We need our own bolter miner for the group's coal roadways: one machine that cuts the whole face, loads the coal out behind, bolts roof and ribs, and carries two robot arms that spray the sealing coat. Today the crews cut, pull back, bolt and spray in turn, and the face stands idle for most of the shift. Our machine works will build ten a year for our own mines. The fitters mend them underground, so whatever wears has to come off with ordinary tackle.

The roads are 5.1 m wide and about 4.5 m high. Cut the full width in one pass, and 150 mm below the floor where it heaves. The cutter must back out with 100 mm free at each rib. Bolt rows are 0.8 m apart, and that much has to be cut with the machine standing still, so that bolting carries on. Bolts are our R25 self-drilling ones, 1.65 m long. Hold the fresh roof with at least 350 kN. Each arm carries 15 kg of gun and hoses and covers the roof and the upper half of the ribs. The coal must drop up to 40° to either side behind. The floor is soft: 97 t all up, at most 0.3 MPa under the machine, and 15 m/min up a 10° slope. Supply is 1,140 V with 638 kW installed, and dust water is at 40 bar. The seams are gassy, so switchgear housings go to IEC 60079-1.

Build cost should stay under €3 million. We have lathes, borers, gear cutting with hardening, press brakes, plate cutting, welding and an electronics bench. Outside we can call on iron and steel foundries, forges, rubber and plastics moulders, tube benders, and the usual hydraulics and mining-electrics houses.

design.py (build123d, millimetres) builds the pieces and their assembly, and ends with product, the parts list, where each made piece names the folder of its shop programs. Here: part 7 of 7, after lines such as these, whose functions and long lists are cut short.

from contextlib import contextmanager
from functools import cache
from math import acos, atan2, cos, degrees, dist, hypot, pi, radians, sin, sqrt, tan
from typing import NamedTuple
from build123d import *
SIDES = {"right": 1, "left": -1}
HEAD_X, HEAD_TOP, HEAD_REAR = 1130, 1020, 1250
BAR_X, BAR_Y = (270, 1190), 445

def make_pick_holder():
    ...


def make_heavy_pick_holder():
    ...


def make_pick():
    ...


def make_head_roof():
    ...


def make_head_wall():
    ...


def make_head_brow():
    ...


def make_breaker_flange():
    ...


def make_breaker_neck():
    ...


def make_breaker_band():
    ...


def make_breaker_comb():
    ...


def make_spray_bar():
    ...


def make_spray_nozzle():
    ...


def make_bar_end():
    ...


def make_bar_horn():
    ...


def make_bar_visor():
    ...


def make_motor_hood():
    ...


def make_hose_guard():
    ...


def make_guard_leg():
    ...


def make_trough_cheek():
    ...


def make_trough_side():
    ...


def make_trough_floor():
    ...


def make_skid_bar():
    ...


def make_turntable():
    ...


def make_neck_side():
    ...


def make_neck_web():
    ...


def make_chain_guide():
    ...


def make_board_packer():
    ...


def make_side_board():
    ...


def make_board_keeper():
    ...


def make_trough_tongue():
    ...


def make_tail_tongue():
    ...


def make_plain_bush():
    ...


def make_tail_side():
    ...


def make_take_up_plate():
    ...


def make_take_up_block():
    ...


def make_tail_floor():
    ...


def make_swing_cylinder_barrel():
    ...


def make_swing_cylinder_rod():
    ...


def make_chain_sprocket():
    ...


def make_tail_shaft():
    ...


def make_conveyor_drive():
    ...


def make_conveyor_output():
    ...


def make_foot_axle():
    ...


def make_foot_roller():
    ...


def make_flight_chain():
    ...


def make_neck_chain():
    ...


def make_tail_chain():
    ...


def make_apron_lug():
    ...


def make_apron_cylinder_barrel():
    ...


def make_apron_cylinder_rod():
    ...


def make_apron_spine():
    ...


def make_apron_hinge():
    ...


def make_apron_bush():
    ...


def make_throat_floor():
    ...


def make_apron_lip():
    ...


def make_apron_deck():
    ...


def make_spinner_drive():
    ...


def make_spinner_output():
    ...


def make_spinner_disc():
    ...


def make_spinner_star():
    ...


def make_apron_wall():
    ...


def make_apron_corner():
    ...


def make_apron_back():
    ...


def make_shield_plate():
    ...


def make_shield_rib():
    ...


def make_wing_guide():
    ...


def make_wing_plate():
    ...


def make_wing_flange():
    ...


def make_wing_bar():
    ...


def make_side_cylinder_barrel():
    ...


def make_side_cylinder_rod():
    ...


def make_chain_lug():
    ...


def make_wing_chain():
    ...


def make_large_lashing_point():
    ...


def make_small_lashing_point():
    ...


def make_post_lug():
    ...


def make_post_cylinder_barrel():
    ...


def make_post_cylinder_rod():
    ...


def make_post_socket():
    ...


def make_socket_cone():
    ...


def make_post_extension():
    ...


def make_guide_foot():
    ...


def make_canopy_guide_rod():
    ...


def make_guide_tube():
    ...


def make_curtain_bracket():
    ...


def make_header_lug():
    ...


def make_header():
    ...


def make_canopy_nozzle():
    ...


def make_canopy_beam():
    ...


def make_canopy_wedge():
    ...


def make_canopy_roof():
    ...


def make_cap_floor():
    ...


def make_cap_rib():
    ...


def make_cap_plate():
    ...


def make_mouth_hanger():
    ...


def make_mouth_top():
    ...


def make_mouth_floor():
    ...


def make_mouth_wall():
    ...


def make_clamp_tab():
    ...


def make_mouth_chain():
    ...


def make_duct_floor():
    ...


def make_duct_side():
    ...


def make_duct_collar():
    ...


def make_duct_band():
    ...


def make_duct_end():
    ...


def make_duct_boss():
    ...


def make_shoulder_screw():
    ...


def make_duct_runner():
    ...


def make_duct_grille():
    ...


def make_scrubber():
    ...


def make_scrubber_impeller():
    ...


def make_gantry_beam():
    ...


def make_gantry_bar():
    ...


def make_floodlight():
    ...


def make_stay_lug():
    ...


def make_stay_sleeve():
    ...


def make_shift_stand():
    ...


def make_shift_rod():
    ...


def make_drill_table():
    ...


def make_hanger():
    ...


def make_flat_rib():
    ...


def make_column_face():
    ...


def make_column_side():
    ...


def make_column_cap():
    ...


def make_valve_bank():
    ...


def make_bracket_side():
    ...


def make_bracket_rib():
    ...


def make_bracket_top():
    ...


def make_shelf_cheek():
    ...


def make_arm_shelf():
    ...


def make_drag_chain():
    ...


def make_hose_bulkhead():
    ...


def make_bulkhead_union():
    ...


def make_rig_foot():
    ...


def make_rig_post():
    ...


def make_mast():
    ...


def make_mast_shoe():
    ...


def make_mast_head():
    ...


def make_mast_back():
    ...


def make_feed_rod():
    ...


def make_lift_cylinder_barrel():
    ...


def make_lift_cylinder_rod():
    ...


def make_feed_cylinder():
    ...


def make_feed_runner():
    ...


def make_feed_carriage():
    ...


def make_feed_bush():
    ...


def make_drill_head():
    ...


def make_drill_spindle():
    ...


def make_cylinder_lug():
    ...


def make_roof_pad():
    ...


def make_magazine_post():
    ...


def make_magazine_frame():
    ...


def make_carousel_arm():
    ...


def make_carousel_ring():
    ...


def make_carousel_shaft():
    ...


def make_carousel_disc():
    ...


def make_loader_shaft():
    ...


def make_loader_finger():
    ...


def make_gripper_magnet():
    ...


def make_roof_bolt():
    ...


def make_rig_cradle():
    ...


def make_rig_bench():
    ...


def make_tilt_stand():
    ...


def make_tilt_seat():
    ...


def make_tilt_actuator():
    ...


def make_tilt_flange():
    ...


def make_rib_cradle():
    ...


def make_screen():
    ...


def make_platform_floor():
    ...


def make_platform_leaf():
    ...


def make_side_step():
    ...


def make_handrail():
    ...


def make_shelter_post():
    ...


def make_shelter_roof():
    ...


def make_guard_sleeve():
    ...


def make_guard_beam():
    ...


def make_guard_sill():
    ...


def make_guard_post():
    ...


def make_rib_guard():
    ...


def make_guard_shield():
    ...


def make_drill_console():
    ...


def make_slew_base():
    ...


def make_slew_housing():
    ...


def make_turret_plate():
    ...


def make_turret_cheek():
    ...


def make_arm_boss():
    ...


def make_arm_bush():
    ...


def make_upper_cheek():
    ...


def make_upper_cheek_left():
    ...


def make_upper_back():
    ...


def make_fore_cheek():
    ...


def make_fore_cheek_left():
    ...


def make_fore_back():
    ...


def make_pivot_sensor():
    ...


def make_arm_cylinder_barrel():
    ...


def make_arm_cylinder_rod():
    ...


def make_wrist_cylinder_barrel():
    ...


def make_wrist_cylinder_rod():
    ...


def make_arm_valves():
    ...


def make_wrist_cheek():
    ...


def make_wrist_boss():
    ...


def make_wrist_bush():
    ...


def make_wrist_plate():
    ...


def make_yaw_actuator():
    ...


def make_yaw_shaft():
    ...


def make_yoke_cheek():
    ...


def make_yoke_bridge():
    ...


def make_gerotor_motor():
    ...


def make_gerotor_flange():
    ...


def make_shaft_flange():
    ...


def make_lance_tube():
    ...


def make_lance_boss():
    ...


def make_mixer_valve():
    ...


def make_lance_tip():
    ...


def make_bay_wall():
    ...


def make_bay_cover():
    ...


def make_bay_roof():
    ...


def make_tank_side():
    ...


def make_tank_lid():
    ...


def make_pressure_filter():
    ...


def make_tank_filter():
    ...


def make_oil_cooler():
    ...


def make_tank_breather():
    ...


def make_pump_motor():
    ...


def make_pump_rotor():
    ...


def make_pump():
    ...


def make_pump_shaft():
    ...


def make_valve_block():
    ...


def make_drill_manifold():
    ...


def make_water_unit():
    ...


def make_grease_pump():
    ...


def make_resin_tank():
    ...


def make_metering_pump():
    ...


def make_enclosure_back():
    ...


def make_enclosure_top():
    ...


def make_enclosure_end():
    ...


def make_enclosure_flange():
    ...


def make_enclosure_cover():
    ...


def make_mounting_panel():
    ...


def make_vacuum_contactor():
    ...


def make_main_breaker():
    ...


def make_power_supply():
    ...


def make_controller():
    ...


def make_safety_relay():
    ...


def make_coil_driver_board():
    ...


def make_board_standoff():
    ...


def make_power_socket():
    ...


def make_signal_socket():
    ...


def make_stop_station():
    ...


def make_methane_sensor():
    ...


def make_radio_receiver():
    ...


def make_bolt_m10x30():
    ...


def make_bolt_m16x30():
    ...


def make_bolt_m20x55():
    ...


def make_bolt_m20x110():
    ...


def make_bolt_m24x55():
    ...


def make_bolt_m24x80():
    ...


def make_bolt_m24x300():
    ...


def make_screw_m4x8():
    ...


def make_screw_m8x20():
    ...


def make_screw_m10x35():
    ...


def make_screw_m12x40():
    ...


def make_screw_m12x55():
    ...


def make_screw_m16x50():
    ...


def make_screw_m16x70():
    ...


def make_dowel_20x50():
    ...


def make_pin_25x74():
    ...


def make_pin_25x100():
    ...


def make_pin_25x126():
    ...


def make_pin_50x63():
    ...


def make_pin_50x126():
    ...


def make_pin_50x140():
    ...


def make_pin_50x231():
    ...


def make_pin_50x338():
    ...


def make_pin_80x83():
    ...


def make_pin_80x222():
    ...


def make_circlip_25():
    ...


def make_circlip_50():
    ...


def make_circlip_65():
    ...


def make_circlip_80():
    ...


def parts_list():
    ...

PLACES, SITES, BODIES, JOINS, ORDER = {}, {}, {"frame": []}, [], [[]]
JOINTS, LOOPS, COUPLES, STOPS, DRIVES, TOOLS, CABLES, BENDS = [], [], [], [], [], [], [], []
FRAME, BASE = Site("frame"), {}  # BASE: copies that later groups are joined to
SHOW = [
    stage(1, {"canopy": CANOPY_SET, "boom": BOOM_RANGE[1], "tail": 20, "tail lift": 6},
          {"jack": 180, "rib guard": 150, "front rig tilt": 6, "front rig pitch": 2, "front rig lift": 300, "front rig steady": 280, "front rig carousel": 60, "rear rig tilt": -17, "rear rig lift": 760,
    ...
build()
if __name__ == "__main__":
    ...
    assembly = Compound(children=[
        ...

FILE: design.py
        *[place * make_pick_holder() for place in PLACES["Pick holder"]],  # Pick holder
        *[place * make_heavy_pick_holder() for place in PLACES["Heavy pick holder"]],  # Heavy pick holder
        *[place * make_pick() for place in PLACES["Pick"]],  # Pick
        *[place * make_head_roof() for place in PLACES["Head roof"]],  # Head roof
        *[place * make_head_wall() for place in PLACES["Head wall"]],  # Head wall
        *[place * make_head_brow() for place in PLACES["Head brow"]],  # Head brow
        *[place * make_breaker_flange() for place in PLACES["Breaker flange"]],  # Breaker flange
        *[place * make_breaker_neck() for place in PLACES["Breaker neck"]],  # Breaker neck
        *[place * make_breaker_band() for place in PLACES["Breaker band"]],  # Breaker band
        *[place * make_breaker_comb() for place in PLACES["Breaker comb"]],  # Breaker comb
        *[place * make_spray_bar() for place in PLACES["Spray bar"]],  # Spray bar
        *[place * make_spray_nozzle() for place in PLACES["Spray nozzle"]],  # Spray nozzle
        *[place * make_bar_end() for place in PLACES["Bar end"]],  # Bar end
        *[place * make_bar_horn() for place in PLACES["Bar horn"]],  # Bar horn
        *[place * make_bar_visor() for place in PLACES["Bar visor"]],  # Bar visor
        *[place * make_motor_hood() for place in PLACES["Motor hood"]],  # Motor hood

        *[place * make_hose_guard() for place in PLACES["Hose guard"]],  # Hose guard
        *[place * make_guard_leg() for place in PLACES["Guard leg"]],  # Guard leg
        *[place * make_trough_cheek() for place in PLACES["Trough cheek"]],  # Trough cheek
        *[place * make_trough_side() for place in PLACES["Trough side"]],  # Trough side
        *[place * make_trough_floor() for place in PLACES["Trough floor"]],  # Trough floor
        *[place * make_skid_bar() for place in PLACES["Skid bar"]],  # Skid bar
        *[place * make_turntable() for place in PLACES["Turntable"]],  # Turntable
        *[place * make_neck_side() for place in PLACES["Neck side"]],  # Neck side
        *[place * make_neck_web() for place in PLACES["Neck web"]],  # Neck web
        *[place * make_chain_guide() for place in PLACES["Chain guide"]],  # Chain guide
        *[place * make_board_packer() for place in PLACES["Board packer"]],  # Board packer
        *[place * make_side_board() for place in PLACES["Side board"]],  # Side board
        *[place * make_board_keeper() for place in PLACES["Board keeper"]],  # Board keeper
        *[place * make_trough_tongue() for place in PLACES["Trough tongue"]],  # Trough tongue
        *[place * make_tail_tongue() for place in PLACES["Tail tongue"]],  # Tail tongue
        *[place * make_plain_bush() for place in PLACES["Plain bush"]],  # Plain bush
        *[place * make_tail_side() for place in PLACES["Tail side"]],  # Tail side
        *[place * make_take_up_plate() for place in PLACES["Take up plate"]],  # Take up plate
        *[place * make_take_up_block() for place in PLACES["Take up block"]],  # Take up block
        *[place * make_tail_floor() for place in PLACES["Tail floor"]],  # Tail floor
        *[place * make_swing_cylinder_barrel() for place in PLACES["Swing cylinder barrel"]],  # Swing cylinder barrel
        *[place * make_swing_cylinder_rod() for place in PLACES["Swing cylinder rod"]],  # Swing cylinder rod
        *[place * make_chain_sprocket() for place in PLACES["Chain sprocket"]],  # Chain sprocket
        *[place * make_tail_shaft() for place in PLACES["Tail shaft"]],  # Tail shaft
        *[place * make_conveyor_drive() for place in PLACES["Conveyor drive"]],  # Conveyor drive
        *[place * make_conveyor_output() for place in PLACES["Conveyor output"]],  # Conveyor output
        *[place * make_foot_axle() for place in PLACES["Foot axle"]],  # Foot axle
        *[place * make_foot_roller() for place in PLACES["Foot roller"]],  # Foot roller
        *[place * make_flight_chain() for place in PLACES["Flight chain"]],  # Flight chain
        *[place * make_neck_chain() for place in PLACES["Neck chain"]],  # Neck chain
        *[place * make_tail_chain() for place in PLACES["Tail chain"]],  # Tail chain
        *[place * make_apron_lug() for place in PLACES["Apron lug"]],  # Apron lug
        *[place * make_apron_cylinder_barrel() for place in PLACES["Apron cylinder barrel"]],  # Apron cylinder barrel
        *[place * make_apron_cylinder_rod() for place in PLACES["Apron cylinder rod"]],  # Apron cylinder rod
        *[place * make_apron_spine() for place in PLACES["Apron spine"]],  # Apron spine
        *[place * make_apron_hinge() for place in PLACES["Apron hinge"]],  # Apron hinge
        *[place * make_apron_bush() for place in PLACES["Apron bush"]],  # Apron bush
        *[place * make_throat_floor() for place in PLACES["Throat floor"]],  # Throat floor
        *[place * make_apron_lip() for place in PLACES["Apron lip"]],  # Apron lip
        *[place * make_apron_deck() for place in PLACES["Apron deck"]],  # Apron deck
        *[place * make_spinner_drive() for place in PLACES["Spinner drive"]],  # Spinner drive
        *[place * make_spinner_output() for place in PLACES["Spinner output"]],  # Spinner output
        *[place * make_spinner_disc() for place in PLACES["Spinner disc"]],  # Spinner disc
        *[place * make_spinner_star() for place in PLACES["Spinner star"]],  # Spinner star
        *[place * make_apron_wall() for place in PLACES["Apron wall"]],  # Apron wall
        *[place * make_apron_corner() for place in PLACES["Apron corner"]],  # Apron corner
        *[place * make_apron_back() for place in PLACES["Apron back"]],  # Apron back
        *[place * make_shield_plate() for place in PLACES["Shield plate"]],  # Shield plate
        *[place * make_shield_rib() for place in PLACES["Shield rib"]],  # Shield rib
        *[place * make_wing_guide() for place in PLACES["Wing guide"]],  # Wing guide
        *[place * make_wing_plate() for place in PLACES["Wing plate"]],  # Wing plate
        *[place * make_wing_flange() for place in PLACES["Wing flange"]],  # Wing flange
        *[place * make_wing_bar() for place in PLACES["Wing bar"]],  # Wing bar
        *[place * make_side_cylinder_barrel() for place in PLACES["Side cylinder barrel"]],  # Side cylinder barrel
        *[place * make_side_cylinder_rod() for place in PLACES["Side cylinder rod"]],  # Side cylinder rod
        *[place * make_chain_lug() for place in PLACES["Chain lug"]],  # Chain lug
        *[place * make_wing_chain() for place in PLACES["Wing chain"]],  # Wing chain
        *[place * make_large_lashing_point() for place in PLACES["Large lashing point"]],  # Large lashing point
        *[place * make_small_lashing_point() for place in PLACES["Small lashing point"]],  # Small lashing point
        *[place * make_post_lug() for place in PLACES["Post lug"]],  # Post lug
        *[place * make_post_cylinder_barrel() for place in PLACES["Post cylinder barrel"]],  # Post cylinder barrel
        *[place * make_post_cylinder_rod() for place in PLACES["Post cylinder rod"]],  # Post cylinder rod
        *[place * make_post_socket() for place in PLACES["Post socket"]],  # Post socket
        *[place * make_socket_cone() for place in PLACES["Socket cone"]],  # Socket cone
        *[place * make_post_extension() for place in PLACES["Post extension"]],  # Post extension
        *[place * make_guide_foot() for place in PLACES["Guide foot"]],  # Guide foot
        *[place * make_canopy_guide_rod() for place in PLACES["Canopy guide rod"]],  # Canopy guide rod
        *[place * make_guide_tube() for place in PLACES["Guide tube"]],  # Guide tube
        *[place * make_curtain_bracket() for place in PLACES["Curtain bracket"]],  # Curtain bracket
        *[place * make_header_lug() for place in PLACES["Header lug"]],  # Header lug
        *[place * make_header() for place in PLACES["Header"]],  # Header
        *[place * make_canopy_nozzle() for place in PLACES["Canopy nozzle"]],  # Canopy nozzle
        *[place * make_canopy_beam() for place in PLACES["Canopy beam"]],  # Canopy beam
        *[place * make_canopy_wedge() for place in PLACES["Canopy wedge"]],  # Canopy wedge
        *[place * make_canopy_roof() for place in PLACES["Canopy roof"]],  # Canopy roof
        *[place * make_cap_floor() for place in PLACES["Cap floor"]],  # Cap floor
        *[place * make_cap_rib() for place in PLACES["Cap rib"]],  # Cap rib
        *[place * make_cap_plate() for place in PLACES["Cap plate"]],  # Cap plate
        *[place * make_mouth_hanger() for place in PLACES["Mouth hanger"]],  # Mouth hanger
        *[place * make_mouth_top() for place in PLACES["Mouth top"]],  # Mouth top
        *[place * make_mouth_floor() for place in PLACES["Mouth floor"]],  # Mouth floor
        *[place * make_mouth_wall() for place in PLACES["Mouth wall"]],  # Mouth wall
        *[place * make_clamp_tab() for place in PLACES["Clamp tab"]],  # Clamp tab
        *[place * make_mouth_chain() for place in PLACES["Mouth chain"]],  # Mouth chain
        *[place * make_duct_floor() for place in PLACES["Duct floor"]],  # Duct floor
        *[place * make_duct_side() for place in PLACES["Duct side"]],  # Duct side
        *[place * make_duct_collar() for place in PLACES["Duct collar"]],  # Duct collar
        *[place * make_duct_band() for place in PLACES["Duct band"]],  # Duct band
        *[place * make_duct_end() for place in PLACES["Duct end"]],  # Duct end
        *[place * make_duct_boss() for place in PLACES["Duct boss"]],  # Duct boss
        *[place * make_shoulder_screw() for place in PLACES["Shoulder screw"]],  # Shoulder screw
        *[place * make_duct_runner() for place in PLACES["Duct runner"]],  # Duct runner
        *[place * make_duct_grille() for place in PLACES["Duct grille"]],  # Duct grille
        *[place * make_scrubber() for place in PLACES["Scrubber"]],  # Scrubber
        *[place * make_scrubber_impeller() for place in PLACES["Scrubber impeller"]],  # Scrubber impeller
        *[place * make_gantry_beam() for place in PLACES["Gantry beam"]],  # Gantry beam
        *[place * make_gantry_bar() for place in PLACES["Gantry bar"]],  # Gantry bar
        *[place * make_floodlight() for place in PLACES["Floodlight"]],  # Floodlight
        *[place * make_stay_lug() for place in PLACES["Stay lug"]],  # Stay lug
        *[place * make_stay_sleeve() for place in PLACES["Stay sleeve"]],  # Stay sleeve
        *[place * make_shift_stand() for place in PLACES["Shift stand"]],  # Shift stand
        *[place * make_shift_rod() for place in PLACES["Shift rod"]],  # Shift rod
        *[place * make_drill_table() for place in PLACES["Drill table"]],  # Drill table
        *[place * make_hanger() for place in PLACES["Hanger"]],  # Hanger
        *[place * make_flat_rib() for place in PLACES["Flat rib"]],  # Flat rib
        *[place * make_column_face() for place in PLACES["Column face"]],  # Column face
        *[place * make_column_side() for place in PLACES["Column side"]],  # Column side
        *[place * make_column_cap() for place in PLACES["Column cap"]],  # Column cap
        *[place * make_valve_bank() for place in PLACES["Valve bank"]],  # Valve bank
        *[place * make_bracket_side() for place in PLACES["Bracket side"]],  # Bracket side
        *[place * make_bracket_rib() for place in PLACES["Bracket rib"]],  # Bracket rib
        *[place * make_bracket_top() for place in PLACES["Bracket top"]],  # Bracket top
        *[place * make_shelf_cheek() for place in PLACES["Shelf cheek"]],  # Shelf cheek
        *[place * make_arm_shelf() for place in PLACES["Arm shelf"]],  # Arm shelf
        *[place * make_drag_chain() for place in PLACES["Drag chain"]],  # Drag chain
        *[place * make_hose_bulkhead() for place in PLACES["Hose bulkhead"]],  # Hose bulkhead
        *[place * make_bulkhead_union() for place in PLACES["Bulkhead union"]],  # Bulkhead union
        *[place * make_rig_foot() for place in PLACES["Rig foot"]],  # Rig foot
        *[place * make_rig_post() for place in PLACES["Rig post"]],  # Rig post
        *[place * make_mast() for place in PLACES["Mast"]],  # Mast
        *[place * make_mast_shoe() for place in PLACES["Mast shoe"]],  # Mast shoe
        *[place * make_mast_head() for place in PLACES["Mast head"]],  # Mast head
        *[place * make_mast_back() for place in PLACES["Mast back"]],  # Mast back
        *[place * make_feed_rod() for place in PLACES["Feed rod"]],  # Feed rod
        *[place * make_lift_cylinder_barrel() for place in PLACES["Lift cylinder barrel"]],  # Lift cylinder barrel
        *[place * make_lift_cylinder_rod() for place in PLACES["Lift cylinder rod"]],  # Lift cylinder rod
        *[place * make_feed_cylinder() for place in PLACES["Feed cylinder"]],  # Feed cylinder
        *[place * make_feed_runner() for place in PLACES["Feed runner"]],  # Feed runner
        *[place * make_feed_carriage() for place in PLACES["Feed carriage"]],  # Feed carriage
        *[place * make_feed_bush() for place in PLACES["Feed bush"]],  # Feed bush
        *[place * make_drill_head() for place in PLACES["Drill head"]],  # Drill head
        *[place * make_drill_spindle() for place in PLACES["Drill spindle"]],  # Drill spindle
        *[place * make_cylinder_lug() for place in PLACES["Cylinder lug"]],  # Cylinder lug
        *[place * make_roof_pad() for place in PLACES["Roof pad"]],  # Roof pad
        *[place * make_magazine_post() for place in PLACES["Magazine post"]],  # Magazine post
        *[place * make_magazine_frame() for place in PLACES["Magazine frame"]],  # Magazine frame
        *[place * make_carousel_arm() for place in PLACES["Carousel arm"]],  # Carousel arm
        *[place * make_carousel_ring() for place in PLACES["Carousel ring"]],  # Carousel ring
        *[place * make_carousel_shaft() for place in PLACES["Carousel shaft"]],  # Carousel shaft
        *[place * make_carousel_disc() for place in PLACES["Carousel disc"]],  # Carousel disc
        *[place * make_loader_shaft() for place in PLACES["Loader shaft"]],  # Loader shaft
        *[place * make_loader_finger() for place in PLACES["Loader finger"]],  # Loader finger
        *[place * make_gripper_magnet() for place in PLACES["Gripper magnet"]],  # Gripper magnet
        *[place * make_roof_bolt() for place in PLACES["Roof bolt"]],  # Roof bolt
        *[place * make_rig_cradle() for place in PLACES["Rig cradle"]],  # Rig cradle
        *[place * make_rig_bench() for place in PLACES["Rig bench"]],  # Rig bench
        *[place * make_tilt_stand() for place in PLACES["Tilt stand"]],  # Tilt stand
        *[place * make_tilt_seat() for place in PLACES["Tilt seat"]],  # Tilt seat
        *[place * make_tilt_actuator() for place in PLACES["Tilt actuator"]],  # Tilt actuator
        *[place * make_tilt_flange() for place in PLACES["Tilt flange"]],  # Tilt flange
        *[place * make_rib_cradle() for place in PLACES["Rib cradle"]],  # Rib cradle
        *[place * make_screen() for place in PLACES["Screen"]],  # Screen
        *[place * make_platform_floor() for place in PLACES["Platform floor"]],  # Platform floor
        *[place * make_platform_leaf() for place in PLACES["Platform leaf"]],  # Platform leaf
        *[place * make_side_step() for place in PLACES["Side step"]],  # Side step
        *[place * make_handrail() for place in PLACES["Handrail"]],  # Handrail
        *[place * make_shelter_post() for place in PLACES["Shelter post"]],  # Shelter post
        *[place * make_shelter_roof() for place in PLACES["Shelter roof"]],  # Shelter roof
        *[place * make_guard_sleeve() for place in PLACES["Guard sleeve"]],  # Guard sleeve
        *[place * make_guard_beam() for place in PLACES["Guard beam"]],  # Guard beam
        *[place * make_guard_sill() for place in PLACES["Guard sill"]],  # Guard sill
        *[place * make_guard_post() for place in PLACES["Guard post"]],  # Guard post
        *[place * make_rib_guard() for place in PLACES["Rib guard"]],  # Rib guard
        *[place * make_guard_shield() for place in PLACES["Guard shield"]],  # Guard shield
        *[place * make_drill_console() for place in PLACES["Drill console"]],  # Drill console
        *[place * make_slew_base() for place in PLACES["Slew base"]],  # Slew base
        *[place * make_slew_housing() for place in PLACES["Slew housing"]],  # Slew housing
        *[place * make_turret_plate() for place in PLACES["Turret plate"]],  # Turret plate
        *[place * make_turret_cheek() for place in PLACES["Turret cheek"]],  # Turret cheek
        *[place * make_arm_boss() for place in PLACES["Arm boss"]],  # Arm boss
        *[place * make_arm_bush() for place in PLACES["Arm bush"]],  # Arm bush
        *[place * make_upper_cheek() for place in PLACES["Upper cheek"]],  # Upper cheek
        *[place * make_upper_cheek_left() for place in PLACES["Upper cheek left"]],  # Upper cheek left
        *[place * make_upper_back() for place in PLACES["Upper back"]],  # Upper back
        *[place * make_fore_cheek() for place in PLACES["Fore cheek"]],  # Fore cheek
        *[place * make_fore_cheek_left() for place in PLACES["Fore cheek left"]],  # Fore cheek left
        *[place * make_fore_back() for place in PLACES["Fore back"]],  # Fore back
        *[place * make_pivot_sensor() for place in PLACES["Pivot sensor"]],  # Pivot sensor
        *[place * make_arm_cylinder_barrel() for place in PLACES["Arm cylinder barrel"]],  # Arm cylinder barrel
        *[place * make_arm_cylinder_rod() for place in PLACES["Arm cylinder rod"]],  # Arm cylinder rod
        *[place * make_wrist_cylinder_barrel() for place in PLACES["Wrist cylinder barrel"]],  # Wrist cylinder barrel
        *[place * make_wrist_cylinder_rod() for place in PLACES["Wrist cylinder rod"]],  # Wrist cylinder rod
        *[place * make_arm_valves() for place in PLACES["Arm valves"]],  # Arm valves
        *[place * make_wrist_cheek() for place in PLACES["Wrist cheek"]],  # Wrist cheek
        *[place * make_wrist_boss() for place in PLACES["Wrist boss"]],  # Wrist boss
        *[place * make_wrist_bush() for place in PLACES["Wrist bush"]],  # Wrist bush
        *[place * make_wrist_plate() for place in PLACES["Wrist plate"]],  # Wrist plate
        *[place * make_yaw_actuator() for place in PLACES["Yaw actuator"]],  # Yaw actuator
        *[place * make_yaw_shaft() for place in PLACES["Yaw shaft"]],  # Yaw shaft
        *[place * make_yoke_cheek() for place in PLACES["Yoke cheek"]],  # Yoke cheek
        *[place * make_yoke_bridge() for place in PLACES["Yoke bridge"]],  # Yoke bridge
        *[place * make_gerotor_motor() for place in PLACES["Gerotor motor"]],  # Gerotor motor
        *[place * make_gerotor_flange() for place in PLACES["Gerotor flange"]],  # Gerotor flange
        *[place * make_shaft_flange() for place in PLACES["Shaft flange"]],  # Shaft flange
        *[place * make_lance_tube() for place in PLACES["Lance tube"]],  # Lance tube
        *[place * make_lance_boss() for place in PLACES["Lance boss"]],  # Lance boss
        *[place * make_mixer_valve() for place in PLACES["Mixer valve"]],  # Mixer valve
        *[place * make_lance_tip() for place in PLACES["Lance tip"]],  # Lance tip
        *[place * make_bay_wall() for place in PLACES["Bay wall"]],  # Bay wall
        *[place * make_bay_cover() for place in PLACES["Bay cover"]],  # Bay cover
        *[place * make_bay_roof() for place in PLACES["Bay roof"]],  # Bay roof
        *[place * make_tank_side() for place in PLACES["Tank side"]],  # Tank side
        *[place * make_tank_lid() for place in PLACES["Tank lid"]],  # Tank lid
        *[place * make_pressure_filter() for place in PLACES["Pressure filter"]],  # Pressure filter
        *[place * make_tank_filter() for place in PLACES["Tank filter"]],  # Tank filter
        *[place * make_oil_cooler() for place in PLACES["Oil cooler"]],  # Oil cooler
        *[place * make_tank_breather() for place in PLACES["Tank breather"]],  # Tank breather
        *[place * make_pump_motor() for place in PLACES["Pump motor"]],  # Pump motor
        *[place * make_pump_rotor() for place in PLACES["Pump rotor"]],  # Pump rotor
        *[place * make_pump() for place in PLACES["Pump"]],  # Pump
        *[place * make_pump_shaft() for place in PLACES["Pump shaft"]],  # Pump shaft
        *[place * make_valve_block() for place in PLACES["Valve block"]],  # Valve block
        *[place * make_drill_manifold() for place in PLACES["Drill manifold"]],  # Drill manifold
        *[place * make_water_unit() for place in PLACES["Water unit"]],  # Water unit
        *[place * make_grease_pump() for place in PLACES["Grease pump"]],  # Grease pump
        *[place * make_resin_tank() for place in PLACES["Resin tank"]],  # Resin tank
        *[place * make_metering_pump() for place in PLACES["Metering pump"]],  # Metering pump
        *[place * make_enclosure_back() for place in PLACES["Enclosure back"]],  # Enclosure back
        *[place * make_enclosure_top() for place in PLACES["Enclosure top"]],  # Enclosure top
        *[place * make_enclosure_end() for place in PLACES["Enclosure end"]],  # Enclosure end
        *[place * make_enclosure_flange() for place in PLACES["Enclosure flange"]],  # Enclosure flange
        *[place * make_enclosure_cover() for place in PLACES["Enclosure cover"]],  # Enclosure cover
        *[place * make_mounting_panel() for place in PLACES["Mounting panel"]],  # Mounting panel
        *[place * make_vacuum_contactor() for place in PLACES["Vacuum contactor"]],  # Vacuum contactor
        *[place * make_main_breaker() for place in PLACES["Main breaker"]],  # Main breaker
        *[place * make_power_supply() for place in PLACES["Power supply"]],  # Power supply
        *[place * make_controller() for place in PLACES["Controller"]],  # Controller
        *[place * make_safety_relay() for place in PLACES["Safety relay"]],  # Safety relay
        *[place * make_coil_driver_board() for place in PLACES["Coil driver board"]],  # Coil driver board
        *[place * make_board_standoff() for place in PLACES["Board standoff"]],  # Board standoff
        *[place * make_power_socket() for place in PLACES["Power socket"]],  # Power socket
        *[place * make_signal_socket() for place in PLACES["Signal socket"]],  # Signal socket
        *[place * make_stop_station() for place in PLACES["Stop station"]],  # Stop station
        *[place * make_methane_sensor() for place in PLACES["Methane sensor"]],  # Methane sensor
        *[place * make_radio_receiver() for place in PLACES["Radio receiver"]],  # Radio receiver
        *[place * make_bolt_m10x30() for place in PLACES["Bolt M10x30"]],  # Bolt M10x30
        *[place * make_bolt_m16x30() for place in PLACES["Bolt M16x30"]],  # Bolt M16x30
        *[place * make_bolt_m20x55() for place in PLACES["Bolt M20x55"]],  # Bolt M20x55
        *[place * make_bolt_m20x110() for place in PLACES["Bolt M20x110"]],  # Bolt M20x110
        *[place * make_bolt_m24x55() for place in PLACES["Bolt M24x55"]],  # Bolt M24x55
        *[place * make_bolt_m24x80() for place in PLACES["Bolt M24x80"]],  # Bolt M24x80
        *[place * make_bolt_m24x300() for place in PLACES["Bolt M24x300"]],  # Bolt M24x300
        *[place * make_screw_m4x8() for place in PLACES["Screw M4x8"]],  # Screw M4x8
        *[place * make_screw_m8x20() for place in PLACES["Screw M8x20"]],  # Screw M8x20
        *[place * make_screw_m10x35() for place in PLACES["Screw M10x35"]],  # Screw M10x35
        *[place * make_screw_m12x40() for place in PLACES["Screw M12x40"]],  # Screw M12x40
        *[place * make_screw_m12x55() for place in PLACES["Screw M12x55"]],  # Screw M12x55
        *[place * make_screw_m16x50() for place in PLACES["Screw M16x50"]],  # Screw M16x50
        *[place * make_screw_m16x70() for place in PLACES["Screw M16x70"]],  # Screw M16x70
        *[place * make_dowel_20x50() for place in PLACES["Dowel 20x50"]],  # Dowel 20x50
        *[place * make_pin_25x74() for place in PLACES["Pin 25x74"]],  # Pin 25x74
        *[place * make_pin_25x100() for place in PLACES["Pin 25x100"]],  # Pin 25x100
        *[place * make_pin_25x126() for place in PLACES["Pin 25x126"]],  # Pin 25x126
        *[place * make_pin_50x63() for place in PLACES["Pin 50x63"]],  # Pin 50x63
        *[place * make_pin_50x126() for place in PLACES["Pin 50x126"]],  # Pin 50x126
        *[place * make_pin_50x140() for place in PLACES["Pin 50x140"]],  # Pin 50x140
        *[place * make_pin_50x231() for place in PLACES["Pin 50x231"]],  # Pin 50x231
        *[place * make_pin_50x338() for place in PLACES["Pin 50x338"]],  # Pin 50x338
        *[place * make_pin_80x83() for place in PLACES["Pin 80x83"]],  # Pin 80x83
        *[place * make_pin_80x222() for place in PLACES["Pin 80x222"]],  # Pin 80x222
        *[place * make_circlip_25() for place in PLACES["Circlip 25"]],  # Circlip 25
        *[place * make_circlip_50() for place in PLACES["Circlip 50"]],  # Circlip 50
        *[place * make_circlip_65() for place in PLACES["Circlip 65"]],  # Circlip 65
        *[place * make_circlip_80() for place in PLACES["Circlip 80"]],  # Circlip 80
    ])
    product = {
        "name": "Bolter miner with telescopic drum and two spray arms",
        "yearly": 10,
        "pieces": parts_list(),
        "bodies": BODIES,
        "joins": JOINS,
        "joints": JOINTS,
        "loops": LOOPS,
        "couples": COUPLES,
        "stops": STOPS,
        "bends": BENDS,
        "drives": DRIVES,
        "tools": TOOLS,
        # Each gearcase cover is set in line on a mandrel, then reamed with its frame for the dowels.
        "tolerances": {"together": [[cover + hand, frame] for cover, frame in (("Motor plate", "Case frame"), ("Outer cheek", "Web frame")) for hand in ("", " left")]},
        # 1140 V three-phase, 410 A: trailing cable -> 630 A breaker, set to 450 A -> eight vacuum contactors, each with its own cable to one motor:
        #   two cutters (170 kW, 108 A), pump (132 kW, 84 A), two spinners and two conveyor drives (36 kW, 24 A), fan (22 kW, 15 A).
        # 24 V DC, 40 A: control supply behind the breaker -> controller, safety relay, coil driver board (2 A fuse, 0.1 A to each
        #   contactor coil), lamps, metering and grease pumps, and the field-bus leads to the valve banks and the arms' angle sensors.
        # Stop loop: the stop buttons open the safety relay, whose contact carries the supply of all eight contactor coils.
        # Oil, 210 and 250 bar: tank -> pump -> valve banks -> hoses to track drives, drills, slew drives and cylinders. Without pressure,
        #   spring brakes hold the tracks and load-holding valves the cylinders.
        # Water: inlet -> booster -> cutter motors' jackets -> spray bars, and -> oil cooler -> pump motor -> scrubber and canopy nozzles.
        "cables": CABLES,
        "order": ORDER[0],
        "show": SHOW,
        "spec": {"volts": 1140, "watts": 638_000, "grams": 97_000_000,
                 "flows": [{"of": "water", "bar": 40, "in": [s * BAR_X[0], BAR_Y, HEAD_TOP + 75], "out": [s * (BAR_X[1] + 15), BAR_Y, HEAD_TOP + 75], "bore": 2} for s in SIDES.values()]},
    }
